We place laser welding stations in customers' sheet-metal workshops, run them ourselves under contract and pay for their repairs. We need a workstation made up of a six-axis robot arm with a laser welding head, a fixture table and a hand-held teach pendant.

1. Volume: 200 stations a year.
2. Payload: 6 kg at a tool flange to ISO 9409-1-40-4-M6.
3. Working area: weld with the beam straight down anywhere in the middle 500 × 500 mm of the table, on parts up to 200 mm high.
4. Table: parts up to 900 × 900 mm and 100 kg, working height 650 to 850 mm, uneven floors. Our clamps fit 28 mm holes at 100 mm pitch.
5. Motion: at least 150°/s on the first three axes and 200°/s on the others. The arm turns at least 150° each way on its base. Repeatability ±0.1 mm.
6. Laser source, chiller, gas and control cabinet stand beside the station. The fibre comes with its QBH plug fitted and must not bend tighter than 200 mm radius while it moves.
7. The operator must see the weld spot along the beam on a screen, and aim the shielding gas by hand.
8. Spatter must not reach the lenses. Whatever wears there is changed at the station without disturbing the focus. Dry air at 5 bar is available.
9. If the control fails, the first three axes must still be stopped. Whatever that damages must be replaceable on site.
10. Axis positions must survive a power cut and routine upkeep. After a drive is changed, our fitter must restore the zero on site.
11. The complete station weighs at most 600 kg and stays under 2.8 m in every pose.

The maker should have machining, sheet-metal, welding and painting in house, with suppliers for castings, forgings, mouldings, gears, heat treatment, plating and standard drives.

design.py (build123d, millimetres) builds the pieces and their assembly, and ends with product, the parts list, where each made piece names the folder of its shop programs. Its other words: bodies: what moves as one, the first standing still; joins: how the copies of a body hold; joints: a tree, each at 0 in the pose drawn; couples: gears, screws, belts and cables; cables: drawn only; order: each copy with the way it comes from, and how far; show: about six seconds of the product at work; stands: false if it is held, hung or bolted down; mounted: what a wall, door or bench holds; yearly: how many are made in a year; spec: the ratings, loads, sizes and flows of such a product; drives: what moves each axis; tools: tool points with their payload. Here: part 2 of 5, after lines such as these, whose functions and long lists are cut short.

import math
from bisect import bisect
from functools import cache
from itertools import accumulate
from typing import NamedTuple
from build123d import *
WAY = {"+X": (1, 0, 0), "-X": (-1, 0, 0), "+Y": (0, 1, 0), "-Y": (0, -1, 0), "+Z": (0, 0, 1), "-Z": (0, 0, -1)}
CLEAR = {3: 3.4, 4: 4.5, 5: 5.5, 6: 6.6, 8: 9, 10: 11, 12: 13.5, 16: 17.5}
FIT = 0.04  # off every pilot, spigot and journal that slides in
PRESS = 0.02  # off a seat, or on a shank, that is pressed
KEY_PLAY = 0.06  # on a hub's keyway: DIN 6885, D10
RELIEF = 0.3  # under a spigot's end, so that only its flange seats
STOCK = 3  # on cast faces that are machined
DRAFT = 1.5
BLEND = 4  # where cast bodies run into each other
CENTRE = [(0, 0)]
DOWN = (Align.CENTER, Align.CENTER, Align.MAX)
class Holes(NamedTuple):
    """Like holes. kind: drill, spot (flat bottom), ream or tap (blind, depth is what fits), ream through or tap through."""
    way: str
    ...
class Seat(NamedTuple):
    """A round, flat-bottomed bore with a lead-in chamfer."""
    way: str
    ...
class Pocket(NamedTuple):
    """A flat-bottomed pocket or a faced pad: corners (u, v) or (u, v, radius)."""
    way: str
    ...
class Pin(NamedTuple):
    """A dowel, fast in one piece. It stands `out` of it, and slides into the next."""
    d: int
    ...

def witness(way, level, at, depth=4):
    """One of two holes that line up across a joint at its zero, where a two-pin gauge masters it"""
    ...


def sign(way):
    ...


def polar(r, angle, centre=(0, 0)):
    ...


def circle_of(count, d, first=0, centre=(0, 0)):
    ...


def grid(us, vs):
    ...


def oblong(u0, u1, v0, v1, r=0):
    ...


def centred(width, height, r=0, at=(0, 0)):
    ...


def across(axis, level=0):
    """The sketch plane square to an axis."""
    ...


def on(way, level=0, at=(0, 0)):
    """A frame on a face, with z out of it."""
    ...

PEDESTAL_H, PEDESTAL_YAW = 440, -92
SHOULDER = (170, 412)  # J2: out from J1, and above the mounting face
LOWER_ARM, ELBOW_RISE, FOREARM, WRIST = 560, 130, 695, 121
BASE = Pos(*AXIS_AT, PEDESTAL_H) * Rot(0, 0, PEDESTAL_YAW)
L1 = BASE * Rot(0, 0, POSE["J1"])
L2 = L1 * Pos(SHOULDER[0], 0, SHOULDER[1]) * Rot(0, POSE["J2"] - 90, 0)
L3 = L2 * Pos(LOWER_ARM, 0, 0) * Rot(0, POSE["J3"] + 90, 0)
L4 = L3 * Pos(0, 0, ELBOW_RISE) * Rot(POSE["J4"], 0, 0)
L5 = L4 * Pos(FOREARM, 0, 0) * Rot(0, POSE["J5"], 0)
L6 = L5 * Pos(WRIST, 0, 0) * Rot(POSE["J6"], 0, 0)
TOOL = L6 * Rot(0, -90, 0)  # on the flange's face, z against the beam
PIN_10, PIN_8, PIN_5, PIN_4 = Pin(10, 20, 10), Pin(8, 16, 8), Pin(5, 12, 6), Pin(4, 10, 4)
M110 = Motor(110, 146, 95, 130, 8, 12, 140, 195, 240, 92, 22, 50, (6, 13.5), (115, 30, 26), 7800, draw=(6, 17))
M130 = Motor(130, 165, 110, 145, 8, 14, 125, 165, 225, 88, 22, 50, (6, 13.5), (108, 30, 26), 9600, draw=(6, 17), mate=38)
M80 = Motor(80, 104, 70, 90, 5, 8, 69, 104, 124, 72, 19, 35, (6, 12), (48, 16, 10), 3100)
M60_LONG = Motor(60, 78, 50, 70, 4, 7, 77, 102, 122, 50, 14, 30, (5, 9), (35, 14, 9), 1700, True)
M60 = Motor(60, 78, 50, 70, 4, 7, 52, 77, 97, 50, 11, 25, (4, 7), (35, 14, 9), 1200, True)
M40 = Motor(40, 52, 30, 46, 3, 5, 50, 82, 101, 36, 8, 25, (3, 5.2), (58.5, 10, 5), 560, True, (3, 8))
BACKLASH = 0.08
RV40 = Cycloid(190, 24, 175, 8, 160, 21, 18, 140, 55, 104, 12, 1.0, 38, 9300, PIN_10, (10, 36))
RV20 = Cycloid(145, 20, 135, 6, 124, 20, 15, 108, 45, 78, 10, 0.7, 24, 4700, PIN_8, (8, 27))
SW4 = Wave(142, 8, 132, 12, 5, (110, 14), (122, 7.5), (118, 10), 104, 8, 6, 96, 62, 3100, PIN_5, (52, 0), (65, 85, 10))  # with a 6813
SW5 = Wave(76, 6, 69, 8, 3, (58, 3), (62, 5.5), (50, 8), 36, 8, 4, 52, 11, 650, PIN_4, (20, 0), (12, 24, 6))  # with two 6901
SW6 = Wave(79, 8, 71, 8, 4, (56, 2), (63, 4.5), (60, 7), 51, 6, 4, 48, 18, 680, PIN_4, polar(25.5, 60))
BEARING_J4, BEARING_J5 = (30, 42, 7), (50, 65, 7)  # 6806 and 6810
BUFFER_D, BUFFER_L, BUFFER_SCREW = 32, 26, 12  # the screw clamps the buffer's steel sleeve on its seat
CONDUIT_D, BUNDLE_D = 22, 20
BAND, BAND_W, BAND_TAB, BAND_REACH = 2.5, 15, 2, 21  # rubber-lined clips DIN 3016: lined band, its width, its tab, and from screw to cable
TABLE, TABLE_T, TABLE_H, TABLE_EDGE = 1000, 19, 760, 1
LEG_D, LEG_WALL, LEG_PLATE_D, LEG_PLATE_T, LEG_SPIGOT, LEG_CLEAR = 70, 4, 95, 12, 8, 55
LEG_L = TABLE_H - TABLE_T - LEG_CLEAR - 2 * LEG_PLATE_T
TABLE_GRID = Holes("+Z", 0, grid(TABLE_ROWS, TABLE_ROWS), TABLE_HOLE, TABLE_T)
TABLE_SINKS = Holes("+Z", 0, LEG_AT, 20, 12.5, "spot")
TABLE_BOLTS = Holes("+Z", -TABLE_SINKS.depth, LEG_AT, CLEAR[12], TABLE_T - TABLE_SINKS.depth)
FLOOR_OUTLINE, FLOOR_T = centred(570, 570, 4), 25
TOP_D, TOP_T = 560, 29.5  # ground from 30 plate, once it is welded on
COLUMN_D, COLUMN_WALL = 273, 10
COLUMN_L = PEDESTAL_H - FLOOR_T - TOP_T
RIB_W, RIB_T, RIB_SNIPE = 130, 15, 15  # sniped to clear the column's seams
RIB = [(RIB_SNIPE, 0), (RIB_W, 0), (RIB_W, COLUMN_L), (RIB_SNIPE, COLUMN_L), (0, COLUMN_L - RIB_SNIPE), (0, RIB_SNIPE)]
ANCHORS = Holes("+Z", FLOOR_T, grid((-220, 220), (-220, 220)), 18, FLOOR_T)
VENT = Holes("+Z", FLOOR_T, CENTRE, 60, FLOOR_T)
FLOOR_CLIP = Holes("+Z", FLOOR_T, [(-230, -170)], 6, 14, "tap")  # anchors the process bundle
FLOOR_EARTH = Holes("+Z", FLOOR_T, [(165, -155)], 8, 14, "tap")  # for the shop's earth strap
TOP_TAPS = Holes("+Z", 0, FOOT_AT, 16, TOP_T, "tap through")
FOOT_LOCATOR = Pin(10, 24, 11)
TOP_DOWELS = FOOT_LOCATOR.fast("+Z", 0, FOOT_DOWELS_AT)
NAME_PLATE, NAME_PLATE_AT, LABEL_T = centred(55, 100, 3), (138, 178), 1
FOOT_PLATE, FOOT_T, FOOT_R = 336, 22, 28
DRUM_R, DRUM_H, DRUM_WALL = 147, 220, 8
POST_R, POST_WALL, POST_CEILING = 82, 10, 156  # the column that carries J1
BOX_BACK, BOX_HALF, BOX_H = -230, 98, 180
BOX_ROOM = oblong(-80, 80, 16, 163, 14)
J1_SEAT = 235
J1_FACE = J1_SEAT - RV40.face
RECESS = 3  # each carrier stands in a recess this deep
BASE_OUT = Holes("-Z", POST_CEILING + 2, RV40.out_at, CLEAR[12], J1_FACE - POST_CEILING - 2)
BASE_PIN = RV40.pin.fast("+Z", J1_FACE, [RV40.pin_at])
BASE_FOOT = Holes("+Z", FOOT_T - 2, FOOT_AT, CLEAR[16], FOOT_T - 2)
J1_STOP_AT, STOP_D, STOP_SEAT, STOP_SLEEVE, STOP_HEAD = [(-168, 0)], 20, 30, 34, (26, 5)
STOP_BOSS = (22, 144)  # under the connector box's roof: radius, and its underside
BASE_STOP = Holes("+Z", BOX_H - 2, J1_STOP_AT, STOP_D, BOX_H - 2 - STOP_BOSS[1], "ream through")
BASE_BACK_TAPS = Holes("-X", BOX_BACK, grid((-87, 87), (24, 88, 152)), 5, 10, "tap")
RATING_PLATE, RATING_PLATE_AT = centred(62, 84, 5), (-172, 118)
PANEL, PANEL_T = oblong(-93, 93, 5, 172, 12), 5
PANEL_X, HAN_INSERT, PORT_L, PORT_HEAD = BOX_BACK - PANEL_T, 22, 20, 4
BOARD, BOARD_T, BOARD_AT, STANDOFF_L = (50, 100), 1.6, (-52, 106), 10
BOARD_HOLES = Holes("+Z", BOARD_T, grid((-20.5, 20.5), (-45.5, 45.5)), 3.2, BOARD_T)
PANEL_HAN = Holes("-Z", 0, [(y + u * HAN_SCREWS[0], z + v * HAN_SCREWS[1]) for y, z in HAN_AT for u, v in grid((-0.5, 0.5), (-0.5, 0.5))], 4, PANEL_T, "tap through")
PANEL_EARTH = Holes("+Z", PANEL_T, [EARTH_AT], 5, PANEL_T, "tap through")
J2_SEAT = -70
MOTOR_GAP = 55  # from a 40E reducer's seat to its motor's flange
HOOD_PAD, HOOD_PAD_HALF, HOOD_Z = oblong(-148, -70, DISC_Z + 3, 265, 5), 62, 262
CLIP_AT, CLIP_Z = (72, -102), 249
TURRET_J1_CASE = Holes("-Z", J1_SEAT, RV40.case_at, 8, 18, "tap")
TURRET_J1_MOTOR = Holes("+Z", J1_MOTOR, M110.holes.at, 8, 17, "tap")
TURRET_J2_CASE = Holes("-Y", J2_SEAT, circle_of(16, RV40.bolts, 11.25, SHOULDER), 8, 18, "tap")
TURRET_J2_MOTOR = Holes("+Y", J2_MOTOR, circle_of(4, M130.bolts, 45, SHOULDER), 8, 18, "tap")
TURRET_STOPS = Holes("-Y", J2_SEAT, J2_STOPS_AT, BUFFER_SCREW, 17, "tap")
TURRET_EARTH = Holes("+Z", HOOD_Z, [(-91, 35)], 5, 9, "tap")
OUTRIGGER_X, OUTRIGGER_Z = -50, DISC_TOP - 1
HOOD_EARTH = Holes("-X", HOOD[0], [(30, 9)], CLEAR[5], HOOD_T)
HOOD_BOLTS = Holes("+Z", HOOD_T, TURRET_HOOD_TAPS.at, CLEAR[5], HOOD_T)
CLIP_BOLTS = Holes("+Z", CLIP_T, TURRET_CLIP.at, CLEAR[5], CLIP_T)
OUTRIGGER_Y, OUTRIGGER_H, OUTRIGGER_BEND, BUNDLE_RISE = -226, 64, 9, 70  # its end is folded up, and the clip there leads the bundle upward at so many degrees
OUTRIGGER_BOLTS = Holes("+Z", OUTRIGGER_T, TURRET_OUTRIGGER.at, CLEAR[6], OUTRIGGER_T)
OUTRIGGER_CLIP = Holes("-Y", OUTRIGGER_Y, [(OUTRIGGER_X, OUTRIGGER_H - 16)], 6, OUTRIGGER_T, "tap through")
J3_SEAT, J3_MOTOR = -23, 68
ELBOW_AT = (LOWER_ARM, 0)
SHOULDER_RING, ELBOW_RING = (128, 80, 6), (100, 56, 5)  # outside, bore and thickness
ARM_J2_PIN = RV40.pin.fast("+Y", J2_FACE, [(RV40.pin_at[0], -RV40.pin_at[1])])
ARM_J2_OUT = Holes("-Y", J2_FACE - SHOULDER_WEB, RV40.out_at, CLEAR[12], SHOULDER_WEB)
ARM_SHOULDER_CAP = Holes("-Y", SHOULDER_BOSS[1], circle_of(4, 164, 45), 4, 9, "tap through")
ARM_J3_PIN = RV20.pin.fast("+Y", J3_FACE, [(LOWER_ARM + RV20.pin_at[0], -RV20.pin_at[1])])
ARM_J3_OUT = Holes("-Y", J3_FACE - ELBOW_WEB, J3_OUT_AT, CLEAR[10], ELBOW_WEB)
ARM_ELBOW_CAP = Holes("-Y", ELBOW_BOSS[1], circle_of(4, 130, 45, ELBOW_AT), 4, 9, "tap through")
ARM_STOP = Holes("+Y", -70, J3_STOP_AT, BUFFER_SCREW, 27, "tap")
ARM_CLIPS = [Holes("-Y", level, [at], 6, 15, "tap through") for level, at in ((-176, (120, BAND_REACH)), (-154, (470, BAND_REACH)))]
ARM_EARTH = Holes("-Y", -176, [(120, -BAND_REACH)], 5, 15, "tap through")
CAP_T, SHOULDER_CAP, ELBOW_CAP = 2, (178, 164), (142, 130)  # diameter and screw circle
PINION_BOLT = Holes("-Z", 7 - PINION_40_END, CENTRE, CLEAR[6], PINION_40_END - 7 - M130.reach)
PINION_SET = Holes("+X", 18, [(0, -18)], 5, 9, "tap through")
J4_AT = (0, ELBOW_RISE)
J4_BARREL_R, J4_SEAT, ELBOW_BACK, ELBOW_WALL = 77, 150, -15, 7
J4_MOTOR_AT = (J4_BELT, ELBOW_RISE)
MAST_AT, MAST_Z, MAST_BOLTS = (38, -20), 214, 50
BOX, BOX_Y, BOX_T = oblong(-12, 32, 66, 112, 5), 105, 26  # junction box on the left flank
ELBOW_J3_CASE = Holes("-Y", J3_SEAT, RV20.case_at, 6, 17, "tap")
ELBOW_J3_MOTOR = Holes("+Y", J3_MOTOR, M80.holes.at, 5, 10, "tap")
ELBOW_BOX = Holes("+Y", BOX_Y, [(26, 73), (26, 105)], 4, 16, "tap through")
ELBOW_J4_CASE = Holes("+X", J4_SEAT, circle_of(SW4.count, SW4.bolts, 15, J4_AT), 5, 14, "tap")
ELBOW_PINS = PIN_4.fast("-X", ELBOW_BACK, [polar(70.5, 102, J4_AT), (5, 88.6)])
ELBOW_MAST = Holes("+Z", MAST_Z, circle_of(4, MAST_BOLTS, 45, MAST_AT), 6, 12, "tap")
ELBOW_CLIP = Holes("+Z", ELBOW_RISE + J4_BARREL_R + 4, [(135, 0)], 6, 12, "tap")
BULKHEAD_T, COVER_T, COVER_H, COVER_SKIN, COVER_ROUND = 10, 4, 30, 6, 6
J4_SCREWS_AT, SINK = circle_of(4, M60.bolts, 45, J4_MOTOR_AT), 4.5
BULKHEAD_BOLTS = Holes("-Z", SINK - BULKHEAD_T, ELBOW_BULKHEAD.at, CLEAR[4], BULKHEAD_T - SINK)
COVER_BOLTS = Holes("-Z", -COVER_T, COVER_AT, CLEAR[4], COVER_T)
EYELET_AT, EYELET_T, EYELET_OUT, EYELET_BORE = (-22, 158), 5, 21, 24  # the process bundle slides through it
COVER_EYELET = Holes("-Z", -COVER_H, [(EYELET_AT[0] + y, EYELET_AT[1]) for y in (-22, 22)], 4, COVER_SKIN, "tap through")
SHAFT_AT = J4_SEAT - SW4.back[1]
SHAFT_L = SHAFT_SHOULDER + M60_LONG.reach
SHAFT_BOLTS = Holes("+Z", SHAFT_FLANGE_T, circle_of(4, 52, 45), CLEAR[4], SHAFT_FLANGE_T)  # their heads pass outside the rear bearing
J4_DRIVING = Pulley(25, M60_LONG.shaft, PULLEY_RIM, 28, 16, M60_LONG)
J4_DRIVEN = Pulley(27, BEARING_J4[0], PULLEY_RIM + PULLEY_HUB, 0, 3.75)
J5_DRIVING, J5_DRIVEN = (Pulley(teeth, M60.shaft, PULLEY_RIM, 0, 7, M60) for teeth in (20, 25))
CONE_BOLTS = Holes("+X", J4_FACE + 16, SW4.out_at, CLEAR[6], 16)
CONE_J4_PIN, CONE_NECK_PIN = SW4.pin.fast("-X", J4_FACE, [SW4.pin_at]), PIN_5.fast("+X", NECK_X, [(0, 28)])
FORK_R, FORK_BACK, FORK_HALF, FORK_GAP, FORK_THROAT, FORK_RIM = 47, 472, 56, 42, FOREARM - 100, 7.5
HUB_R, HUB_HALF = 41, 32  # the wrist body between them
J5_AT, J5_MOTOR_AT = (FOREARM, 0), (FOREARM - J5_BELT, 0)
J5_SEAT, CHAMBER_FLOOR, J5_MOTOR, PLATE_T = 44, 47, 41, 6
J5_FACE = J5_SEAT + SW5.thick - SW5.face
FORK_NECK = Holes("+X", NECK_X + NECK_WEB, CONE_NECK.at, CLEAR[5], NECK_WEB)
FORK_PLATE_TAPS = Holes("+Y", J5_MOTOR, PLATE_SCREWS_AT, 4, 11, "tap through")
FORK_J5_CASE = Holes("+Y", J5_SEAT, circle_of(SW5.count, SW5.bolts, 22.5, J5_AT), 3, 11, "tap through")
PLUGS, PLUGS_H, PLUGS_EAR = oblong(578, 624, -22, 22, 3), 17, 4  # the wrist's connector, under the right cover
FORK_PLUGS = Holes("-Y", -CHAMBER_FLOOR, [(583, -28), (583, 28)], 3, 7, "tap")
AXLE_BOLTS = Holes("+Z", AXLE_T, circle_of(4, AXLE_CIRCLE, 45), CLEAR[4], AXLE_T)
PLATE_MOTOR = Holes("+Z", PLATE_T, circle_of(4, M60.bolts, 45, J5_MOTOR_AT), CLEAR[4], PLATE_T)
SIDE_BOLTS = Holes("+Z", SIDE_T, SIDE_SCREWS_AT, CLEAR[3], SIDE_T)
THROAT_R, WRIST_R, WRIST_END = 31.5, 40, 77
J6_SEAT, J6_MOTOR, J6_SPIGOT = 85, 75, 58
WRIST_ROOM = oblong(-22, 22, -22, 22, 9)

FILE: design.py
WRIST_J5_PILOT = Seat("+Y", HUB_HALF, SW5.out[0], HUB_HALF - J5_FACE)
WRIST_J5_SINKS = Holes("-Y", 16, SW5.out_at, 7.5, 10.2, "spot")
WRIST_J5_BOLTS = Holes("-Y", 26.2, SW5.out_at, CLEAR[4], J5_FACE - 26.2)
WRIST_BEARING = Seat("-Y", -HUB_HALF, BEARING_J5[1] - PRESS, BEARING_J5[2])
WRIST_OPENING = Seat("-Y", BEARING_J5[2] - HUB_HALF, 61, 8, 0)
WRIST_PIN = Holes("+Y", J5_FACE, [SW5.pin_at], SW5.pin.d, J5_FACE - WRIST_ROOM[2][1], "ream through")
WRIST_ZERO = witness("+Z", HUB_R, (0, 5 - HUB_HALF))
WRIST_FRONT = Seat("+X", WRIST_END + 6, 2 * WRIST_R + 6, 6, 0)
WRIST_PILOT = Seat("+X", WRIST_END, J6_SPIGOT, WRIST_END - J6_MOTOR + M40.flange + 2)  # bored on past the corners of the motor's flange
WRIST_TAPS = Holes("+X", WRIST_END, SW6.case_at, 4, 11, "tap")
J6_PLATE_T = J6_SEAT - WRIST_END
J6_PLATE_OUTSIDE = [(J6_SPIGOT / 2 - 0.5, J6_MOTOR), ((J6_SPIGOT - FIT) / 2, J6_MOTOR + 0.5), ((J6_SPIGOT - FIT) / 2, WRIST_END), (WRIST_R, WRIST_END), (WRIST_R, J6_SEAT - 0.5), (WRIST_R - 0.5, J6_SEAT)]
J6_PLATE_INSIDE = [(M40.pilot / 2, J6_MOTOR), (M40.pilot / 2, J6_SEAT - SW6.back[1] - 0.2), (SW6.back[0] / 2, J6_SEAT - SW6.back[1] - 0.2), (SW6.back[0] / 2, J6_SEAT - 0.4), (SW6.back[0] / 2 + 0.4, J6_SEAT)]
J6_PLATE_BOLTS = Holes("+Z", J6_SEAT, SW6.case_at, CLEAR[4], J6_PLATE_T)
J6_PLATE_SINKS = Holes("+Z", J6_SEAT - SW6.back[1] - 0.2, M40.holes.at, 6, 3.3, "spot")
J6_PLATE_MOTOR = Holes("+Z", J6_PLATE_SINKS.level - 3.3, M40.holes.at, CLEAR[3], J6_PLATE_SINKS.level - 3.3 - J6_MOTOR)
J6_PLATE_ZERO = witness("+Y", WRIST_R, (0, J6_SEAT - 4))
J6_HUB_END = Holes("-Z", -M40.reach - 2, CENTRE, CLEAR[3], 2)  # the wave generator's hub is drawn on to the motor's shaft
# The tool flange is ISO 9409-1-40-4-M6: outside 50 h8, pilot 25 H7, four M6 and one 6 H7 on a circle of 40.
FLANGE_BOSS = (50, 6)  # across, and how far it stands out of the rim that takes the reducer's screws
FLANGE_D, FLANGE_T, FLANGE_PILOT, FLANGE_SPIGOT = 62, WRIST - J6_SEAT - SW6.face, 25, 20
FLANGE_OUTSIDE = [(FLANGE_SPIGOT / 2 - 0.4, -FLANGE_T - 1.8), ((FLANGE_SPIGOT - FIT) / 2, -FLANGE_T - 1.4), ((FLANGE_SPIGOT - FIT) / 2, -FLANGE_T), (FLANGE_D / 2, -FLANGE_T),
                  (FLANGE_D / 2, -FLANGE_BOSS[1] - 0.5), (FLANGE_D / 2 - 0.5, -FLANGE_BOSS[1]), (FLANGE_BOSS[0] / 2, -FLANGE_BOSS[1]), (FLANGE_BOSS[0] / 2, -0.5), (FLANGE_BOSS[0] / 2 - 0.5, 0)]
FLANGE_SEAT = Seat("+Z", 0, FLANGE_PILOT, 6)
FLANGE_TAPS = Holes("+Z", 0, circle_of(4, 40, 45), 6, FLANGE_T, "tap through")
FLANGE_DOWEL = Holes("+Z", 0, [(0, 20)], 6, FLANGE_T, "ream through")
FLANGE_SINKS = Holes("+Z", 0, circle_of(6, SW6.out_bolts), 7.5, FLANGE_BOSS[1] + 4.5, "spot")  # they notch the boss
FLANGE_BOLTS = Holes("+Z", -FLANGE_SINKS.depth, FLANGE_SINKS.at, CLEAR[4], FLANGE_T - FLANGE_SINKS.depth)
FLANGE_RECESS = Seat("-Z", FLANGE_OUTSIDE[0][1], 10, 2.5, 0)  # for the head of the hub's screw
FLANGE_PIN, FLANGE_ZERO = SW6.pin.fast("-Z", -FLANGE_T, [(0, -SW6.out_bolts / 2)]), witness("+Y", FLANGE_D / 2, (0, -(FLANGE_T + FLANGE_BOSS[1]) / 2))

# ================================================================ laser head, from the flange's face
BEAM_X, BEAM_D, SIGHT_Z = 120, 24, -15  # far enough out for the head to turn right round a straight wrist
BEAM_AT = (BEAM_X, 0)
BODY_X, BODY_HALF, BODY_Z, BODY_BEVEL = (BEAM_X - 38, BEAM_X + 38), 35, (-95, 108), 7
ADAPTER_BACK, ADAPTER_HALF, ADAPTER_H, ADAPTER_T, CHEEK = -32, 30, 70, 12, 7
ADAPTER, ADAPTER_SPIGOT = oblong(ADAPTER_BACK, BODY_X[0], -ADAPTER_HALF, ADAPTER_HALF), 4
BODY = oblong(*BODY_X, -BODY_HALF, BODY_HALF)
ADAPTER_POCKET = Pocket("-Z", -ADAPTER_H, oblong(ADAPTER_BACK - 15, BODY_X[0] - ADAPTER_T, CHEEK - ADAPTER_HALF, ADAPTER_HALF - CHEEK, 8.5), ADAPTER_H - ADAPTER_T)
ADAPTER_BOLTS = Holes("-Z", -ADAPTER_T, FLANGE_TAPS.at, CLEAR[6], ADAPTER_T)
FLANGE_LOCATOR, HEAD_LOCATOR = Pin(6, 12, 6), Pin(5, 12, 6)
ADAPTER_DOWEL = Holes("+Z", 0, [(20, 0)], 6, 7, "ream")
HEAD_SCREWS_AT, HEAD_DOWELS_AT = grid((-9.5, 9.5), (-26, -58)), [(0, -18), (0, -42)]
ADAPTER_FRONT = Holes("+X", BODY_X[0], HEAD_SCREWS_AT, CLEAR[5], ADAPTER_T)
ADAPTER_FRONT_DOWELS = Holes("+X", BODY_X[0], HEAD_DOWELS_AT, 5, 7, "ream")
ADAPTER_GAS = Holes("+Y", ADAPTER_HALF, [(-8, -52)], 10, CHEEK, "tap through", 1.0)
ADAPTER_SPARE = Holes("+Y", ADAPTER_HALF, [(10, -20)], 8, CHEEK, "tap through")  # for a wire feeder's arm
BODY_TAPS = Holes("-X", BODY_X[0], HEAD_SCREWS_AT, 5, 9.5, "tap")
BODY_DOWELS = Holes("-X", BODY_X[0], HEAD_DOWELS_AT, 5, 7, "ream")
BODY_CHAMBER = Pocket("+Y", BODY_HALF, oblong(BEAM_X - 23, BEAM_X + 27, -78, 86, 8.5), BODY_HALF + 24)
LID, LID_T = oblong(BEAM_X - 36, BEAM_X + 36, -90, 98, 4), 3
BODY_LID = Holes("+Y", BODY_HALF, grid((BEAM_X - 31, BEAM_X + 31), (-83, 5, 91)), 3, 7, "tap")
BODY_BEAM = Holes("+Z", BODY_Z[1], [BEAM_AT], BEAM_D, BODY_Z[1] - BODY_Z[0])
COLLIMATOR_SPIGOT = 2
BODY_PILOT = Seat("+Z", BODY_Z[1], 36, COLLIMATOR_SPIGOT + RELIEF, 0.5, BEAM_AT)
BODY_TOP = Holes("+Z", BODY_Z[1], circle_of(4, 47, 45, BEAM_AT), 4, 9, "tap")
BODY_BOTTOM = Holes("-Z", BODY_Z[0], grid((BEAM_X - 21, BEAM_X + 21), (-21, 21)), 4, 9.5, "tap")
BODY_PINS = PIN_4.fast("-Z", BODY_Z[0], [(BEAM_X - 21, 0), (BEAM_X + 21, 0)])
SIGHT_D = 23
BODY_SIGHT = Holes("-Y", -BODY_HALF, [(BEAM_X, SIGHT_Z)], SIGHT_D, 11)
BODY_ARM = Holes("-Y", -BODY_HALF, grid((BEAM_X - 14, BEAM_X + 14), (SIGHT_Z - 17, SIGHT_Z + 17)), CLEAR[4], 11)
LENS_D, LENS_T, LENS_SEAT = 30, 5, 6.5  # an O-ring of 2 mm cord presses each lens
SPLITTER, SPLITTER_T = (34, 46), 2
MOUNT_HALF, MOUNT_SKEW = 18, SIGHT_Z + SPLITTER_T * math.sqrt(2)
MOUNT = [(BODY_HALF, 12), (-19, 12), (-19, MOUNT_SKEW + 19), (21, MOUNT_SKEW - 21), (BODY_HALF, MOUNT_SKEW - 21)]
MOUNT_BEAM = Holes("+Z", 12, [BEAM_AT], BEAM_D, 45)
MOUNT_TAPS = Holes("+Y", BODY_HALF, [(BEAM_X, 2), (BEAM_X, -22)], 3, 7, "tap")
LID_BOLTS = Holes("+Z", LID_T, BODY_LID.at + MOUNT_TAPS.at, CLEAR[3], LID_T)
CAMERA_Y, ARM_TOP, ARM_HALF = -104, 15, 20
CAMERA_ARM = [(-BODY_HALF, ARM_TOP), (CAMERA_Y - 27, ARM_TOP), (CAMERA_Y - 27, SIGHT_Z + 27), (CAMERA_Y + 25, SIGHT_Z - 25), (-BODY_HALF, SIGHT_Z - 25)]
CAMERA_SIGHT = Holes("+Y", -BODY_HALF, BODY_SIGHT.at, SIGHT_D, -BODY_HALF - CAMERA_Y + 14)
CAMERA_TAPS = Holes("+Y", -BODY_HALF, BODY_ARM.at, 4, 10.5, "tap")
CAMERA_THREAD = Holes("+Z", ARM_TOP, [(BEAM_X, CAMERA_Y)], 24, 10, "tap", 1.0)
CAMERA_RISER = Holes("+Z", ARM_TOP, CAMERA_THREAD.at, SIGHT_D, ARM_TOP - SIGHT_Z + 14)
MIRROR_FRAME = Pos(BEAM_X, CAMERA_Y, SIGHT_Z) * Rot(135, 0, 0)
MIRROR_PLATE, MIRROR_TAPS = (38, 66, 5), Holes("+Z", 0, [(0, -27), (0, 27)], 3, 6, "tap")
FOCUS_HALF, FOCUS_H, KNIFE_H = 26, 26, 12
FOCUS_BOTTOM = BODY_Z[0] - FOCUS_H
KNIFE_BOTTOM = FOCUS_BOTTOM - KNIFE_H
FOCUS = centred(2 * FOCUS_HALF, 2 * FOCUS_HALF, 3, BEAM_AT)
DRAWER_HALF, DRAWER_T, DRAWER_H, GLASS = 17, 8, 19, (28, 2)
FOCUS_SEAT = Seat("+Z", BODY_Z[0], LENS_D + 0.1, LENS_SEAT, 0.3, BEAM_AT)
FOCUS_BEAM = Holes("+Z", BODY_Z[0], [BEAM_AT], BEAM_D, FOCUS_H)
FOCUS_BOLTS = Holes("-Z", FOCUS_BOTTOM, BODY_BOTTOM.at, CLEAR[4], FOCUS_H)
FOCUS_PINS = PIN_4.free("+Z", BODY_Z[0], BODY_PINS.at)
FOCUS_SLOT = Pocket("-Z", FOCUS_BOTTOM, oblong(BEAM_X - 18, BEAM_X + 40, -DRAWER_HALF, DRAWER_HALF, 5.5), DRAWER_T)
FOCUS_LATCH = Holes("+X", BEAM_X + FOCUS_HALF, [(0, FOCUS_BOTTOM + 14)], 3, 7, "tap")
# Clean air keeps the room between lens and cover glass above the shop's pressure.
FOCUS_AIR = Holes("-Y", -FOCUS_HALF, [(BEAM_X, FOCUS_BOTTOM + 14)], 5, FOCUS_HALF - 11, "tap through")
DRAWER = [(BEAM_X - 17.5, 0.15 - DRAWER_HALF, 6), (BEAM_X + FOCUS_HALF + 4, 0.15 - DRAWER_HALF), (BEAM_X + FOCUS_HALF + 4, DRAWER_HALF - 0.15), (BEAM_X - 17.5, DRAWER_HALF - 0.15, 6)]
DRAWER_LIP = oblong(BEAM_X + FOCUS_HALF, BEAM_X + FOCUS_HALF + 4, 0.15 - DRAWER_HALF, DRAWER_HALF - 0.15)
DRAWER_SEAT = Seat("+Z", FOCUS_BOTTOM + DRAWER_T - 0.1, GLASS[0] + 0.1, GLASS[1] + 1.5, 0, BEAM_AT)  # an O-ring presses and seals the glass
DRAWER_BEAM = Holes("+Z", DRAWER_SEAT.level, [BEAM_AT], BEAM_D, DRAWER_T - 0.2)
DRAWER_BOLT = Holes("+X", BEAM_X + FOCUS_HALF + 4, FOCUS_LATCH.at, CLEAR[3], 4)
# The cross-jet: air leaves a plenum by a slit over the shield, sweeps the beam's way under the glass, and goes out to the right
JET_H, JET_SLIT, JET_LIP = 9, 0.1, (13, 15)
KNIFE_CHANNEL = Pocket("-Z", KNIFE_BOTTOM, oblong(BEAM_X - 15, BEAM_X + 15, -FOCUS_HALF - 8, JET_LIP[0], 3.5), JET_H)
KNIFE_PLENUM = Pocket("-Z", KNIFE_BOTTOM, oblong(BEAM_X - 14.5, BEAM_X + 14.5, JET_LIP[1], JET_LIP[1] + 5, 2.2), JET_H)
KNIFE_SLIT = Pocket("-Z", KNIFE_BOTTOM, oblong(BEAM_X - BEAM_D / 2, BEAM_X + BEAM_D / 2, JET_LIP[0] - 3, JET_LIP[1] + 3, 2.2), JET_SLIT)
KNIFE_AIR = Holes("+Y", FOCUS_HALF, [(BEAM_X, KNIFE_BOTTOM + 6)], 5, FOCUS_HALF - JET_LIP[1] - 5, "tap through")
KNIFE_BEAM = Holes("+Z", FOCUS_BOTTOM, [BEAM_AT], BEAM_D, KNIFE_H)
KNIFE_SINKS = Holes("-Z", KNIFE_BOTTOM, BODY_BOTTOM.at, 7.5, 6, "spot")
KNIFE_BOLTS = Holes("-Z", KNIFE_BOTTOM + KNIFE_SINKS.depth, BODY_BOTTOM.at, CLEAR[4], KNIFE_H - KNIFE_SINKS.depth)
KNIFE_TAPS = Holes("-Z", KNIFE_BOTTOM, grid((BEAM_X - 21, BEAM_X + 21), (-12, 12)), 3, 7, "tap")
SHIELD, SHIELD_T = oblong(BEAM_X - 40, BEAM_X + 34, -38, 38, 8), 4
SHIELD_BEAM = Holes("+Z", SHIELD_T, [BEAM_AT], BEAM_D, SHIELD_T)
SHIELD_BOLTS = Holes("+Z", SHIELD_T, KNIFE_TAPS.at, CLEAR[3], SHIELD_T)
COLLIMATOR_D, COLLIMATOR_L, COLLIMATOR_FLANGE, COLLIMATOR_T = 39, 82, 56, 6
COLLIMATOR_OUTSIDE = [(BODY_PILOT.d / 2 - 0.4, -COLLIMATOR_SPIGOT), ((BODY_PILOT.d - FIT) / 2, 0.4 - COLLIMATOR_SPIGOT), ((BODY_PILOT.d - FIT) / 2, 0), (COLLIMATOR_FLANGE / 2, 0), (COLLIMATOR_FLANGE / 2, COLLIMATOR_T),
                      (COLLIMATOR_D / 2, COLLIMATOR_T), (COLLIMATOR_D / 2, COLLIMATOR_L - 1), (COLLIMATOR_D / 2 - 1, COLLIMATOR_L)]
LENS_STOP = LENS_SEAT - BODY_PILOT.depth
COLLIMATOR_INSIDE = [(LENS_D / 2 + 0.05, -COLLIMATOR_SPIGOT), (LENS_D / 2 + 0.05, LENS_STOP), (SIGHT_D / 2, LENS_STOP), (SIGHT_D / 2, COLLIMATOR_L)]
COLLIMATOR_BOLTS = Holes("+Z", COLLIMATOR_T, circle_of(4, 47, 45), CLEAR[4], COLLIMATOR_T)
COLLIMATOR_THREAD = Holes("+Z", COLLIMATOR_L, CENTRE, 24, 12, "tap", 1.0)
SOCKET_L, FIBRE_L, TAIL_D = 36, 112, 24
CUFF_L, CUFF_NECK, TIE_W = 24, 26, 5
# Hose and nozzle are 310 long; the way to the focus, round the hose's first bend, is 270.
HOSE = [(-8, 30, -52), (-8, 44, -52), (6, 80, -48), (40, 110, -20), (64, 146, -24), (78, 161, -58), (91, 155, -94), (104, 146, -123)]
HOSE_INLET, HOSE_D, NOZZLE_L, NOZZLE_BORE = (-8, 20, -52), 14, 46, 4
NOZZLE = [(3.2, -8), (4, -7.2), (4, -2), (3, -2), (3, 0), (6, 0), (6, 12), (3.2, NOZZLE_L)]  # M8 stub with a relief

# ================================================================ monitor and mast, on the elbow
BRACKET_T, BRACKET_X, BRACKET_H, BRACKET_Y = 3, 77, 108, (-212, 52)
BRACKET_FOOT, BRACKET_GUSSET = (4, -56, 20), (20, 66)
MONITOR, MONITOR_AT = (195, 146, 24), (-167, MAST_Z + 52)
VESA = Holes("-X", BRACKET_X - BRACKET_T, [(MONITOR_AT[0] + u, MONITOR_AT[1] + v) for u, v in grid((-37.5, 37.5), (-37.5, 37.5))], CLEAR[4], BRACKET_T)  # VESA 75
BRACKET_BOLTS = Holes("+Z", MAST_Z + BRACKET_T, ELBOW_MAST.at, CLEAR[6], BRACKET_T)
BRACKET_LEAD = Holes("+X", BRACKET_X, [(0, MAST_Z + 86)], 14, BRACKET_T)
MAST_D, MAST_WALL, MAST_L, MAST_CUT = 25, 3, 800, 792  # to the saddle's centre, and as sawn
SOCKET_D, SOCKET_H, SOCKET_FLANGE, SOCKET_T, SOCKET_DEPTH = 38, 72, 64, 8, 60
SOCKET_OUTSIDE = [(SOCKET_FLANGE / 2 - 0.5, 0), (SOCKET_FLANGE / 2, 0.5), (SOCKET_FLANGE / 2, SOCKET_T), (SOCKET_D / 2, SOCKET_T), (SOCKET_D / 2, SOCKET_H - 1), (SOCKET_D / 2 - 1, SOCKET_H)]
SOCKET_SEAT = Seat("+Z", SOCKET_H, MAST_D + 0.3, SOCKET_DEPTH, 1)
SOCKET_BOLTS = Holes("+Z", SOCKET_T, circle_of(4, MAST_BOLTS, 45), CLEAR[6], SOCKET_T)
SOCKET_VENT = Holes("-Z", 0, CENTRE, 6, SOCKET_H - SOCKET_DEPTH)  # the mast is welded in, and breathes here
SADDLE_D, SADDLE_WALL, SADDLE_FLAT, SADDLE_END = 28, 2, 42, 12
FIBRE_BEND = 200  # the least radius of a transport fibre that moves
SADDLE_R = FIBRE_BEND + BUNDLE_D // 2  # the fibre may lie innermost in the bundle
SADDLE_YAW = 15  # the rear leg is turned to the right, the side where the bundle comes up
SADDLE_FRONT, SADDLE_REAR = 50, -75
SADDLE_SLIT = 12  # on the right: the lines are laid in one by one, since the fibre's plug won't pass the tube
MAST_COPE = Holes("+X", MAST_D / 2, [(0, MAST_L)], SADDLE_D, MAST_D)
MAST_FOOT = MAST_Z + BRACKET_T + SOCKET_H - SOCKET_DEPTH

# ================================================================ teach pendant
PENDANT = Pos(330, -315, TABLE_H) * Rot(0, 0, -2)
PENDANT_SHAPE = [(-104, 160, 14), (-104, 2, 10), (-84, -22, 14), (-80, -162, 12), (46, -162, 12), (50, -22, 18), (132, -2, 24), (130, 108, 30), (66, 160, 30)]
PENDANT_SEAM, PENDANT_H = 24, 44
SCREEN, KEYPAD = oblong(-90, 56, 18, 140, 3), oblong(-72, 38, -150, -14, 5)
STOP_AT, KEY_SWITCH_AT = (92, 52), (82, 116)
BOOT = [(-102, -162, 29), (-106, -190, 24), (-116, -215, 6), (-124, -226, -8)]
KEY_CORD, KEY_CORD_D = [(*KEY_SWITCH_AT, PENDANT_H + 26), (88, 70, 84), (105, 10, 78), (116, -22, 45), (118, -28, 4)], 3
PENDANT_LEAD, FERRITE, FERRITE_D = 9, [(176, -556, 711), (155, -556, 662)], 16  # on the lead, where it hangs from the table

# ================================================================ where the units sit
TABLE_FRAME, FLOOR = Pos(0, 0, TABLE_H), BASE * Pos(0, 0, -PEDESTAL_H)
PANEL_FRAME = BASE * Location(across("X", PANEL_X))
BOARD_FRAME = PANEL_FRAME * Pos(*BOARD_AT, STANDOFF_L)
HOOD_FRAME, CLIP_FRAME = L1 * Pos(0, 0, HOOD_Z), L1 * Pos(0, 0, CLIP_Z)
J1_CASE, J1_OUT = L1 * on("+Z", J1_SEAT), BASE * on("+Z", J1_SEAT)
J2_CASE, J2_OUT = L1 * on("+Y", J2_SEAT, SHOULDER), L2 * on("+Y", J2_SEAT)
J3_CASE, J3_OUT = L3 * on("+Y", J3_SEAT), L2 * on("+Y", J3_SEAT, ELBOW_AT)
J4_CASE, J4_OUT = L3 * on("-X", J4_SEAT, J4_AT), L4 * on("-X", J4_SEAT)
J5_CASE, J5_OUT = L4 * on("+Y", J5_SEAT + SW5.thick, J5_AT), L5 * on("+Y", J5_SEAT + SW5.thick)
J6_CASE, J6_OUT = L5 * on("-X", J6_SEAT), L6 * on("-X", J6_SEAT - WRIST) * Rot(0, 0, 30)
ROTOR = {1: J1_OUT * Pos(0, 0, MOTOR_GAP), 2: J2_OUT * Pos(0, 0, MOTOR_GAP), 3: J3_OUT * Pos(0, 0, J3_MOTOR - J3_SEAT),
         4: L3 * on("+X", ELBOW_BACK, J4_MOTOR_AT) * Rot(0, 0, 90), 5: L4 * on("-Y", J5_MOTOR, J5_MOTOR_AT), 6: L5 * on("-X", J6_MOTOR)}
STATOR = {1: J1_CASE * Pos(0, 0, MOTOR_GAP) * Rot(0, 0, 90), 2: J2_CASE * Pos(0, 0, MOTOR_GAP), 3: J3_CASE * Pos(0, 0, J3_MOTOR - J3_SEAT) * Rot(0, 0, 90),
          4: ROTOR[4] * Rot(0, 0, -90), 5: ROTOR[5] * Rot(0, 0, 90), 6: ROTOR[6] * Rot(0, 0, 90)}
SHAFT_FRAME, BULKHEAD_FRAME = L3 * on("-X", SHAFT_AT, J4_AT) * Rot(0, 0, -90), L3 * Location(across("X", ELBOW_BACK))
COVER_FRAME = BULKHEAD_FRAME * Pos(0, 0, -BULKHEAD_T)
# One pulley of each pair has its flange inside, the other outside: so each belt is guided both ways.
PULLEYS = {"J4 motor pulley": (J4_DRIVING, ROTOR[4] * on("-Z", J4_DRIVING.length - M60_LONG.reach)), "Pulley 27": (J4_DRIVEN, SHAFT_FRAME * on("-Z", SHAFT_L)),
           "Pulley 20": (J5_DRIVING, ROTOR[5] * Pos(0, 0, -M60.reach)), "Pulley 25": (J5_DRIVEN, L4 * on("+Y", J5_MOTOR + M60.reach - J5_DRIVEN.length, J5_AT))}
SIDE_FRAMES = [L4 * on(way, sign(way) * FORK_HALF) for way in ("+Y", "-Y")]
PLATE_FRAME, AXLE_FRAME = L4 * on("+Y", J5_MOTOR), L4 * on("-Y", -J5_SEAT, J5_AT)
J6_PLATE_FRAME, FLANGE_FRAME = L5 * on("+X"), L6 * on("+X")
COLLIMATOR_FRAME, LENS_TUBE_FRAME = TOOL * Pos(*BEAM_AT, BODY_Z[1]), TOOL * Pos(BEAM_X, CAMERA_Y, ARM_TOP)
NOZZLE_FRAME = TOOL * Location(Plane(HOSE[-1], z_dir=Vector(HOSE[-1]) - Vector(HOSE[-2])))
SOCKET_FRAME, MAST_FRAME = L3 * Pos(*MAST_AT, MAST_Z + BRACKET_T), L3 * Pos(*MAST_AT, MAST_FOOT) * Rot(0, 0, SADDLE_YAW)
SADDLE_FRAME = MAST_FRAME * Pos(0, 0, MAST_L)
STOP_FRAME, BUFFER_FRAMES = BASE * BASE_STOP.frames()[0], [*(L1 * f for f in TURRET_STOPS.frames()), L2 * ARM_STOP.frames()[0]]
RING_FRAMES = [L2 * on("-Y", ARM_J2_OUT.level), L2 * on("-Y", ARM_J3_OUT.level, ELBOW_AT)]
OUTRIGGER_FRAME, SHIELD_FRAME = L1 * Pos(0, 0, OUTRIGGER_Z), TOOL * Pos(0, 0, KNIFE_BOTTOM - SHIELD_T)
CONDUIT_CLIPS = [L2 * ARM_CLIPS[0].frames()[0] * Rot(0, 0, 180), L2 * ARM_CLIPS[1].frames()[0] * Rot(0, 0, 170), L3 * ELBOW_CLIP.frames()[0] * Rot(0, 0, 90)]
BUNDLE_CLIPS = [FLOOR * FLOOR_CLIP.frames()[0] * Rot(0, 0, 90), OUTRIGGER_FRAME * OUTRIGGER_CLIP.frames()[0] * Rot(0, 0, BUNDLE_RISE)]


# ================================================================ screws
class Screws(NamedTuple):
    """A group of like screws. Their heads bear `grip` outside the holes' face."""
    size: str
    body: str
    frame: Location
    holes: Holes
    grip: float = 0

    def places(self):
        return [self.frame * f for f in self.holes.frames(self.grip)]

# Socket cap screws on the reducers of J1 to J3, the buffers and the foot are class 12.9, the others 8.8. All that ride on the arm go in with medium thread locker.
# The output faces of J1 to J3 get a bead of liquid gasket round each screw and dowel.
SCREWS = {
    "Table screw": Screws("ISO4762 M12x25", "ground", TABLE_FRAME, TABLE_BOLTS),
    "Foot screw": Screws("ISO4762 M16x45", "ground", BASE, BASE_FOOT),
    "Connector plate screw": Screws("ISO4762 M5x12", "ground", BASE, BASE_BACK_TAPS, PANEL_T),
    "Connector screw": Screws("ISO4762 M4x8", "ground", PANEL_FRAME, PANEL_HAN, 4),
    "Board screw": Screws("ISO7045 M3x6", "ground", BOARD_FRAME, BOARD_HOLES),
    "Earth screw": Screws("ISO4762 M5x6", "ground", PANEL_FRAME, PANEL_EARTH, 1),
    "Floor clip screw": Screws("ISO4762 M6x12", "ground", FLOOR, FLOOR_CLIP, BAND_TAB),
    "J1 output screw": Screws("ISO4762 M12x40", "ground", BASE, BASE_OUT),
    "J1 case screw": Screws("ISO4762 M8x40", "turret", L1, TURRET_J1_CASE, RV40.thick),
    "J1 motor screw": Screws("ISO4762 M8x25", "turret", L1, TURRET_J1_MOTOR, M110.flange),
    "J1 pinion screw": Screws("ISO4762 M6x65", "J1 rotor", ROTOR[1], PINION_BOLT),
    "Turret earth screw": Screws("ISO4762 M5x8", "turret", L1, TURRET_EARTH, 1),
    "Hood screw": Screws("ISO4762 M5x10", "turret", HOOD_FRAME, HOOD_BOLTS),
    "Hood earth screw": Screws("ISO7380 M5x8", "turret", HOOD_FRAME, HOOD_EARTH),
    "Bracket screw": Screws("ISO4762 M5x10", "turret", CLIP_FRAME, CLIP_BOLTS),
    "Outrigger screw": Screws("ISO4762 M6x16", "turret", OUTRIGGER_FRAME, OUTRIGGER_BOLTS),
    "Outrigger clip screw": Screws("ISO4762 M6x8", "turret", OUTRIGGER_FRAME, OUTRIGGER_CLIP, BAND_TAB),
    "J2 case screw": Screws("ISO4762 M8x40", "turret", L1, TURRET_J2_CASE, RV40.thick),
    "J2 motor screw": Screws("ISO4762 M8x30", "turret", L1, TURRET_J2_MOTOR, M130.flange),
    "J2 buffer screw": Screws("ISO4762 M12x40", "turret", L1, TURRET_STOPS, BUFFER_L),
    "J2 pinion screw": Screws("ISO4762 M6x65", "J2 rotor", ROTOR[2], PINION_BOLT),
    "J2 output screw": Screws("ISO4762 M12x40", "lower arm", L2, ARM_J2_OUT, SHOULDER_RING[2]),
    "J3 output screw": Screws("ISO4762 M10x35", "lower arm", L2, ARM_J3_OUT, ELBOW_RING[2]),
    "J3 buffer screw": Screws("ISO4762 M12x50", "lower arm", L2, ARM_STOP, BUFFER_L),
    **{f"{name} clip screw": Screws("ISO4762 M6x16", "lower arm", L2, holes, BAND_TAB) for name, holes in zip(("Lower", "Upper"), ARM_CLIPS)},
    "Arm earth screw": Screws("ISO4762 M5x12", "lower arm", L2, ARM_EARTH, 1),
    "Shoulder cap screw": Screws("ISO7380 M4x10", "lower arm", L2, ARM_SHOULDER_CAP, CAP_T),
    "Elbow cap screw": Screws("ISO7380 M4x10", "lower arm", L2, ARM_ELBOW_CAP, CAP_T),
    "J3 case screw": Screws("ISO4762 M6x35", "elbow", L3, ELBOW_J3_CASE, RV20.thick),
    "J3 motor screw": Screws("ISO4762 M5x16", "elbow", L3, ELBOW_J3_MOTOR, M80.flange),
    "J3 pinion set screw": Screws("ISO4026 M5x6", "J3 rotor", ROTOR[3], PINION_SET),
    "Junction box screw": Screws("ISO4762 M4x35", "elbow", L3, ELBOW_BOX, BOX_T),
    "J4 case screw": Screws("ISO4762 M5x20", "elbow", L3, ELBOW_J4_CASE, SW4.thick),
    "Input shaft screw": Screws("ISO4762 M4x12", "J4 input", SHAFT_FRAME, SHAFT_BOLTS),
    "Bulkhead screw": Screws("ISO4762 M4x12", "elbow", BULKHEAD_FRAME, BULKHEAD_BOLTS),
    "J4 motor screw": Screws("ISO4762 M4x12", "elbow", BULKHEAD_FRAME, BULKHEAD_BOLTS._replace(at=J4_SCREWS_AT)),
    "Rear cover screw": Screws("ISO7380 M4x12", "elbow", COVER_FRAME, COVER_BOLTS),
    "Eyelet screw": Screws("ISO4762 M4x10", "elbow", COVER_FRAME, COVER_EYELET, EYELET_T),
    "Elbow clip screw": Screws("ISO4762 M6x12", "elbow", L3, ELBOW_CLIP, BAND_TAB),
    "Mast socket screw": Screws("ISO4762 M6x20", "elbow", SOCKET_FRAME, SOCKET_BOLTS),
    "Monitor screw": Screws("ISO4762 M4x8", "elbow", L3, VESA),
    "J4 output screw": Screws("ISO4762 M6x25", "forearm", L4, CONE_BOLTS),
    "Neck screw": Screws("ISO4762 M5x25", "forearm", L4, FORK_NECK),
    "J5 case screw": Screws("ISO4762 M3x12", "forearm", L4, FORK_J5_CASE, SW5.thick),
    "J5 motor screw": Screws("ISO4762 M4x12", "forearm", PLATE_FRAME, PLATE_MOTOR),
    "Motor plate screw": Screws("ISO4762 M4x12", "forearm", L4, FORK_PLATE_TAPS, PLATE_T),
    "Stub axle screw": Screws("ISO4762 M4x12", "forearm", AXLE_FRAME, AXLE_BOLTS),
    "Wrist connector screw": Screws("ISO4762 M3x10", "forearm", L4, FORK_PLUGS, PLUGS_EAR),
    "Left cover screw": Screws("ISO7380 M3x8", "forearm", SIDE_FRAMES[0], SIDE_BOLTS),
    "Right cover screw": Screws("ISO7380 M3x8", "forearm", SIDE_FRAMES[1], SIDE_BOLTS),
    "J5 output screw": Screws("ISO4762 M4x10", "wrist", L5, WRIST_J5_BOLTS),
    "J6 motor screw": Screws("ISO4762 M3x10", "wrist", J6_PLATE_FRAME, J6_PLATE_MOTOR),
    "J6 case screw": Screws("ISO4762 M4x25", "wrist", L5, WRIST_TAPS, J6_PLATE_T + SW6.thick),
    "J6 hub screw": Screws("ISO4762 M3x8", "J6 rotor", ROTOR[6], J6_HUB_END),
    "Flange screw": Screws("ISO4762 M4x12", "flange", FLANGE_FRAME, FLANGE_BOLTS),
    "Adapter screw": Screws("ISO4762 M6x20", "flange", TOOL, ADAPTER_BOLTS),
    "Head screw": Screws("ISO4762 M5x20", "flange", TOOL, BODY_TAPS, ADAPTER_T),
    "Lid screw": Screws("ISO7380 M3x8", "flange", TOOL, BODY_LID, LID_T),
    "Mount screw": Screws("ISO7380 M3x8", "flange", TOOL, MOUNT_TAPS, LID_T),
    "Camera arm screw": Screws("ISO4762 M4x20", "flange", TOOL, CAMERA_TAPS, BODY_ARM.depth),
    "Mirror screw": Screws("ISO7380 M3x10", "flange", TOOL * MIRROR_FRAME, MIRROR_TAPS, MIRROR_PLATE[2]),
    "Collimator screw": Screws("ISO4762 M4x12", "flange", COLLIMATOR_FRAME, COLLIMATOR_BOLTS),
    "Focus block screw": Screws("ISO4762 M4x40", "flange", TOOL, KNIFE_BOLTS),
    "Shield screw": Screws("ISO7380 M3x10", "flange", TOOL, KNIFE_TAPS, SHIELD_T),
    "Drawer screw": Screws("ISO4762 M3x8", "flange", TOOL, DRAWER_BOLT),
}

# Every output is clocked by a pin, and so are the base, the bulkhead, the fork, the head, its adapter and the focus block.
#        the pin, its body, and the piece that it is fast in, with its frame and holes
DOWELS = {
    "Foot dowel": (FOOT_LOCATOR, "ground", "Top plate", BASE, TOP_DOWELS.only(0)), "Foot diamond pin": (FOOT_LOCATOR, "ground", "Top plate", BASE, TOP_DOWELS.only(1)),
    "J1 dowel": (PIN_10, "ground", "Base", BASE, BASE_PIN), "J2 dowel": (PIN_10, "lower arm", "Lower arm", L2, ARM_J2_PIN), "J3 dowel": (PIN_8, "lower arm", "Lower arm", L2, ARM_J3_PIN),
    "Bulkhead dowel": (PIN_4, "elbow", "Elbow housing", L3, ELBOW_PINS.only(0)), "Bulkhead diamond pin": (PIN_4, "elbow", "Elbow housing", L3, ELBOW_PINS.only(1)),
    "J4 dowel": (PIN_5, "forearm", "Forearm cone", L4, CONE_J4_PIN), "Neck dowel": (PIN_5, "forearm", "Forearm cone", L4, CONE_NECK_PIN),
    "J5 dowel": (PIN_4, "wrist", "Wrist body", L5, WRIST_PIN), "J6 dowel": (PIN_4, "flange", "Tool flange", FLANGE_FRAME, FLANGE_PIN),
    "Flange dowel": (FLANGE_LOCATOR, "flange", "Head adapter", TOOL, ADAPTER_DOWEL),
    "Head dowel": (HEAD_LOCATOR, "flange", "Head body", TOOL, BODY_DOWELS.only(0)), "Head diamond pin": (HEAD_LOCATOR, "flange", "Head body", TOOL, BODY_DOWELS.only(1)),
    "Focus block dowel": (PIN_4, "flange", "Head body", TOOL, BODY_PINS.only(0)), "Focus block diamond pin": (PIN_4, "flange", "Head body", TOOL, BODY_PINS.only(1)),
}
# These are diamond pins, each with the place of the pilot or round dowel that centres its piece.
# They are set with retaining compound, their lands square to the line between the two, whose length may therefore stray
DIAMONDS = {"J1 dowel": (0, 0), "J2 dowel": (0, 0), "J3 dowel": ELBOW_AT, "J4 dowel": (0, 0), "Neck dowel": (0, 0), "J5 dowel": (0, 0), "J6 dowel": (0, 0), "Flange dowel": (0, 0),
            "Foot diamond pin": TOP_DOWELS.at[0], "Bulkhead diamond pin": ELBOW_PINS.at[0], "Head diamond pin": BODY_DOWELS.at[0], "Focus block diamond pin": BODY_PINS.at[0]}


# ================================================================ modelling helpers
def bends(corners):
    """Each corner as (where its round starts, its middle, where it ends); a sharp one is a single point."""
    out = []
    for before, corner, after in zip(corners[-1:] + corners[:-1], corners, corners[1:] + corners[:1]):
        p, r = Vector(corner[:2]), corner[2] if len(corner) > 2 else 0
        if not r:
            out.append((p,))
            continue
        a, b = (Vector(before[:2]) - p).normalized(), (Vector(after[:2]) - p).normalized()
        half = math.radians(a.get_angle(b)) / 2
        out.append((p + a * r / math.tan(half), p + (a + b).normalized() * (r / math.sin(half) - r), p + b * r / math.tan(half)))
    return out


def outline(corners):
    """A face through corners (u, v) or (u, v, radius)."""
    runs, edges = bends(corners), []
    for run, after in zip(runs, runs[1:] + runs[:1]):
        if len(run) == 3:
            edges.append(Edge.make_three_point_arc(*run))
        if (run[-1] - after[0]).length > 1e-4:
            edges.append(Edge.make_line(run[-1], after[0]))
    return Face(Wire(edges))


def spun(profile):
    return Solid.revolve(outline(profile).moved(Location(Plane.XZ)), 360, Axis.Z)


def prism(face, axis, start, end, taper=0, mode=Mode.ADD):
    """Extrudes a face along an axis, from one level to another."""
    way = Vector(WAY["+" + axis[-1]]) * math.copysign(1, end - start)
    placed = face.moved(Location(across(axis, start)))
    extrude(placed if placed.normal_at().dot(way) > 0 else -placed, abs(end - start), taper=taper, mode=mode)


def drawn(corners, low, high, rounding=0):
    """A body along y that narrows by the draft to both sides of the parting, with rounded ends."""
    with BuildPart() as body:
        for end in (low, high):
            prism(outline(corners), "Y", 0, end, DRAFT)
        if rounding:
            levels = body.edges().group_by(Axis.Y)
            fillet(levels[0] + levels[-1], rounding)
    add(body.part)


def turn(profile, axis="Z", at=(0, 0), mode=Mode.ADD):
    """Revolves a profile of (radius, level) or (radius, level, round)."""
    along, radial = Vector(WAY["+" + axis[-1]]), Vector(WAY["-Y" if "X" in axis else "-X"])
    origin = across(axis).from_local_coords(tuple(at))
    revolve(outline(profile).moved(Location(Plane(origin, radial, radial.cross(along)))), Axis(origin, along), mode=mode)


def lying(profile, axis, pull, at=(0, 0)):
    """A round body that lies in the parting; its ends get stock that leans from there by the draft."""
    r, low, high = max(p[0] for p in profile), min(p[1] for p in profile), max(p[1] for p in profile)
    ends = {low: low - lean(r) - 1, high: high + lean(r) + 1}
    wedge = [(ends[low] + 1, 0), (low + lean(r), 2 * r), (high - lean(r), 2 * r), (ends[high] - 1, 0), (high - lean(r), -2 * r), (low + lean(r), -2 * r)]
    with BuildPart() as body:
        turn([(radius, ends.get(level, level), *more) for radius, level, *more in profile], axis, at)
        block([p[::1 if axis < pull else -1] for p in wedge], -2000, 2000, "XYZ".replace(axis, "").replace(pull, ""), Mode.INTERSECT)
    add(body.part)


def rod(d, start, end, axis="Z", at=(0, 0), bore=0, mode=Mode.ADD):
    turn([(bore / 2, start), (d / 2, start), (d / 2, end), (bore / 2, end)], axis, at, mode)


def block(corners, start, end, axis="Z", mode=Mode.ADD):
    prism(outline(corners), axis, start, end, mode=mode)


def machine(*features):
    """Cuts holes, seats, grooves and pockets."""
    add([room for feature in features for room in feature.rooms()], mode=Mode.SUBTRACT)


def section(x, y0, y1, z0, z1, n, mid):
    """A full oval across x, widest at the parting mid and leaning in from it by the draft. n: 2 an ellipse, 6 nearly square."""
    y, half, edges = (y0 + y1) / 2, (y1 - y0) / 2, []
    for high in (z1 - mid, z0 - mid):
        lean = math.tan(math.radians(DRAFT)) * abs(high)
        turns = [k * math.pi / 400 for k in range(401)]
        rise = [math.sin(t) ** (2 / n) if 0 < k < 400 else 0 for k, t in enumerate(turns)]
        fine = [Vector(x, y + (half - lean * r) * math.copysign(abs(math.cos(t)) ** (2 / n), math.cos(t)), mid + high * r) for t, r in zip(turns, rise)]
        run = [0, *accumulate((b - a).length for a, b in zip(fine, fine[1:]))]
        spots = [(bisect(run, s := run[-1] * k / 12) - 1, s) for k in range(1, 12)]
        points = [fine[0], *(fine[i] + (fine[i + 1] - fine[i]) * ((s - run[i]) / (run[i + 1] - run[i])) for i, s in spots), fine[-1]]
        ways = [Vector(0, -lean, way * high).normalized() * (run[-1] / 12) for way in (1, -1)]
        edges.append(Edge.make_spline(points, ways, parameters=list(range(13)), scale=False))
    return Wire(edges)


def flowing(rows, plane=Plane.XY, count=18):
    """A smooth loft along x through rows (x, y0, y1, z0, z1, n, mid), on curves that never overshoot them."""
    steps = [b[0] - a[0] for a, b in zip(rows, rows[1:])]
    rates = [[(v - u) / h for u, v in zip(a, b)] for a, b, h in zip(rows, rows[1:], steps)]
    slopes = [rates[0], *([2 * p * q / (p + q) if p * q > 0 else 0 for p, q in zip(a, b)] for a, b in zip(rates, rates[1:])), rates[-1]]
    wires = []
    for i in range(count):
        x = rows[0][0] + i * sum(steps) / (count - 1)
        k = min(bisect([r[0] for r in rows], x), len(steps)) - 1
        t, h = (x - rows[k][0]) / steps[k], steps[k]
        row = [(1 + 2 * t) * (1 - t) ** 2 * a + t * (1 - t) ** 2 * h * p + t * t * (3 - 2 * t) * b + t * t * (t - 1) * h * q
               for a, b, p, q in zip(rows[k], rows[k + 1], slopes[k], slopes[k + 1])]
        wires.append(section(*row).moved(Location(plane)))
    return Solid.make_loft(wires)


def gear(module, teeth, first=0):
    """A spur gear's face: 20 degree involutes, one tooth on the angle first."""
    base, root, tip = module * teeth / 2 * math.cos(math.radians(20)), module * (teeth / 2 - 1.25), module * (teeth / 2 + 1)
    involute = lambda r: math.sqrt(max((r / base) ** 2 - 1, 0)) - math.acos(min(base / r, 1))
    half = lambda r: math.degrees((math.pi / 2 - BACKLASH / module) / teeth + involute(module * teeth / 2) - involute(r))
    low, edges = max(base, root), []
    for k in range(teeth):
        angle = first + 360 * k / teeth
        rise, fall = ([polar(r, angle + side * half(r)) for r in (low, (low + tip) / 2, tip)] for side in (-1, 1))
        edges += [Edge.make_three_point_arc(*rise), Edge.make_line(rise[-1], fall[-1]), Edge.make_three_point_arc(*fall[::-1])]
        gap = [fall[0], polar(root, angle + half(low)), polar(root, angle + 360 / teeth - half(low)), polar(low, angle + 360 / teeth - half(low))]
        edges += [Edge.make_line(a, b) for a, b in zip(gap, gap[1:]) if math.dist(a, b) > 1e-4]
    return Face(Wire(edges))


def keyway(motor, start, end):
    half = (motor.key[0] + KEY_PLAY) / 2
    block(oblong(0, motor.key[1] + 0.3, -half, half), start, end, mode=Mode.SUBTRACT)


def hexagon(flats):
    return circle_of(6, flats / math.cos(math.pi / 6))


def hat(flange, crown, room, thick, height, skin, rounding):
    """A cover with a flat flange and a raised, hollow crown, standing on z = 0; a negative height hangs it below."""
    up = math.copysign(1, height)
    with BuildPart() as cover:
        block(crown, 0, height)
        fillet(cover.edges().group_by(Axis.Z)[-1 if up > 0 else 0], rounding)
        block(flange, 0, up * thick)
        block(room, 0, height - up * skin, mode=Mode.SUBTRACT)
    return cover.part


# ================================================================ table and pedestal
def make_table_top():
    with BuildPart() as top:
        Box(TABLE, TABLE, TABLE_T, align=DOWN)
        chamfer(top.edges().group_by(Axis.Z)[-1], TABLE_EDGE)
        machine(TABLE_GRID, TABLE_SINKS, TABLE_BOLTS)
    return top.part


def make_leg_tube():
    with BuildPart() as tube:
        rod(LEG_D, 0, LEG_L, bore=LEG_D - 2 * LEG_WALL)
    return tube.part


def leg_plate_profile():
    r, spigot, top = LEG_PLATE_D / 2, LEG_D / 2 - LEG_WALL - 0.3, LEG_PLATE_T + LEG_SPIGOT
    return [(r - 1, 0), (r, 1), (r, LEG_PLATE_T - 1), (r - 1, LEG_PLATE_T), (spigot, LEG_PLATE_T), (spigot, top - 1), (spigot - 1, top)]


def leg_plate(thread):
    with BuildPart() as plate:
        turn([(thread / 2, 0), *leg_plate_profile(), (thread / 2, LEG_PLATE_T + LEG_SPIGOT)])
    return plate.part


def make_leg_head():
    """Takes the M12 screw through the table top"""
    return leg_plate(12)


def make_leg_sole():
    """Takes the M16 stud of a levelling foot."""
    return leg_plate(16)


def make_floor_plate():
    with BuildPart() as plate:
        block(FLOOR_OUTLINE, 0, FLOOR_T)
        machine(ANCHORS, VENT, FLOOR_CLIP, FLOOR_EARTH)
    return plate.part


def make_column():
    with BuildPart() as column:
        rod(COLUMN_D, 0, COLUMN_L, bore=COLUMN_D - 2 * COLUMN_WALL)
    return column.part


def make_rib():
    with BuildPart() as rib:
        block(RIB, 0, RIB_T)
    return rib.part


def make_top_plate():
    with BuildPart() as plate:
        Cylinder(TOP_D / 2, TOP_T, align=DOWN)
        machine(TOP_TAPS, TOP_DOWELS)
    return plate.part


def make_name_plate():
    with BuildPart() as plate:
        block(NAME_PLATE, 0, LABEL_T)
    return plate.part


def make_rating_plate():
    with BuildPart() as plate:
        block(RATING_PLATE, 0, LABEL_T)
    return plate.part


# ================================================================ base
def lean(height):
    return height * math.tan(math.radians(DRAFT))


@cache
def base_body():
    """As cast, with its stock; the parting is its underside."""
    half, low, top = FOOT_PLATE / 2, -2 * STOCK, DRUM_H + STOCK
    with BuildPart() as body:
        prism(outline(oblong(BOX_BACK - 8, -90, -BOX_HALF - lean(BOX_H), BOX_HALF + lean(BOX_H), 8)), "Z", low, BOX_H, DRAFT)
        fillet(body.edges().group_by(Axis.Z)[-1].filter_by(Axis.X), 3)
        prism(outline(oblong(-half, half, -half, half, FOOT_R)), "Z", low, FOOT_T, DRAFT)
        turn([(0, 0), (DRUM_R + 12, 0), (DRUM_R + 12, FOOT_T - 1), (DRUM_R, FOOT_T - 1, 8), (DRUM_R - 4, top), (0, top)])
        fillet(body.edges(Select.NEW).filter_by(lambda edge: edge.center().Z > FOOT_T + 5), BLEND)
    return body.part


@cache
def base_cores():
    """The cable chamber round the column, with the connector box; and the hollow of the column."""
    inside, top = DRUM_R - DRUM_WALL, J1_FACE + RECESS + STOCK
    with BuildPart() as chamber:
        turn([(0, top), (POST_R - 3, top, 4), (POST_R, 14, 8), (inside, 14, 8), (inside - 4, DRUM_H + STOCK), (inside - 6, DRUM_H + 40), (0, DRUM_H + 40)])
        block(BOX_ROOM, BOX_BACK - 20, -105, "X")
        turn([(0, STOP_BOSS[1]), (STOP_BOSS[0] - 1, STOP_BOSS[1], 3), (STOP_BOSS[0], BOX_H), (0, BOX_H)], at=J1_STOP_AT[0], mode=Mode.SUBTRACT)
        prism(outline(oblong(BOX_BACK - 45, BOX_BACK - 2, -94, 94, 5)), "Z", -2 * STOCK, BOX_H - 8, 1)
    with BuildPart() as hollow:
        turn([(0, -35), (POST_R - POST_WALL - 1, -35), (POST_R - POST_WALL + 1, -2 * STOCK), (POST_R - POST_WALL - 2, POST_CEILING, 5), (0, POST_CEILING)])
    return chamber.part, hollow.part
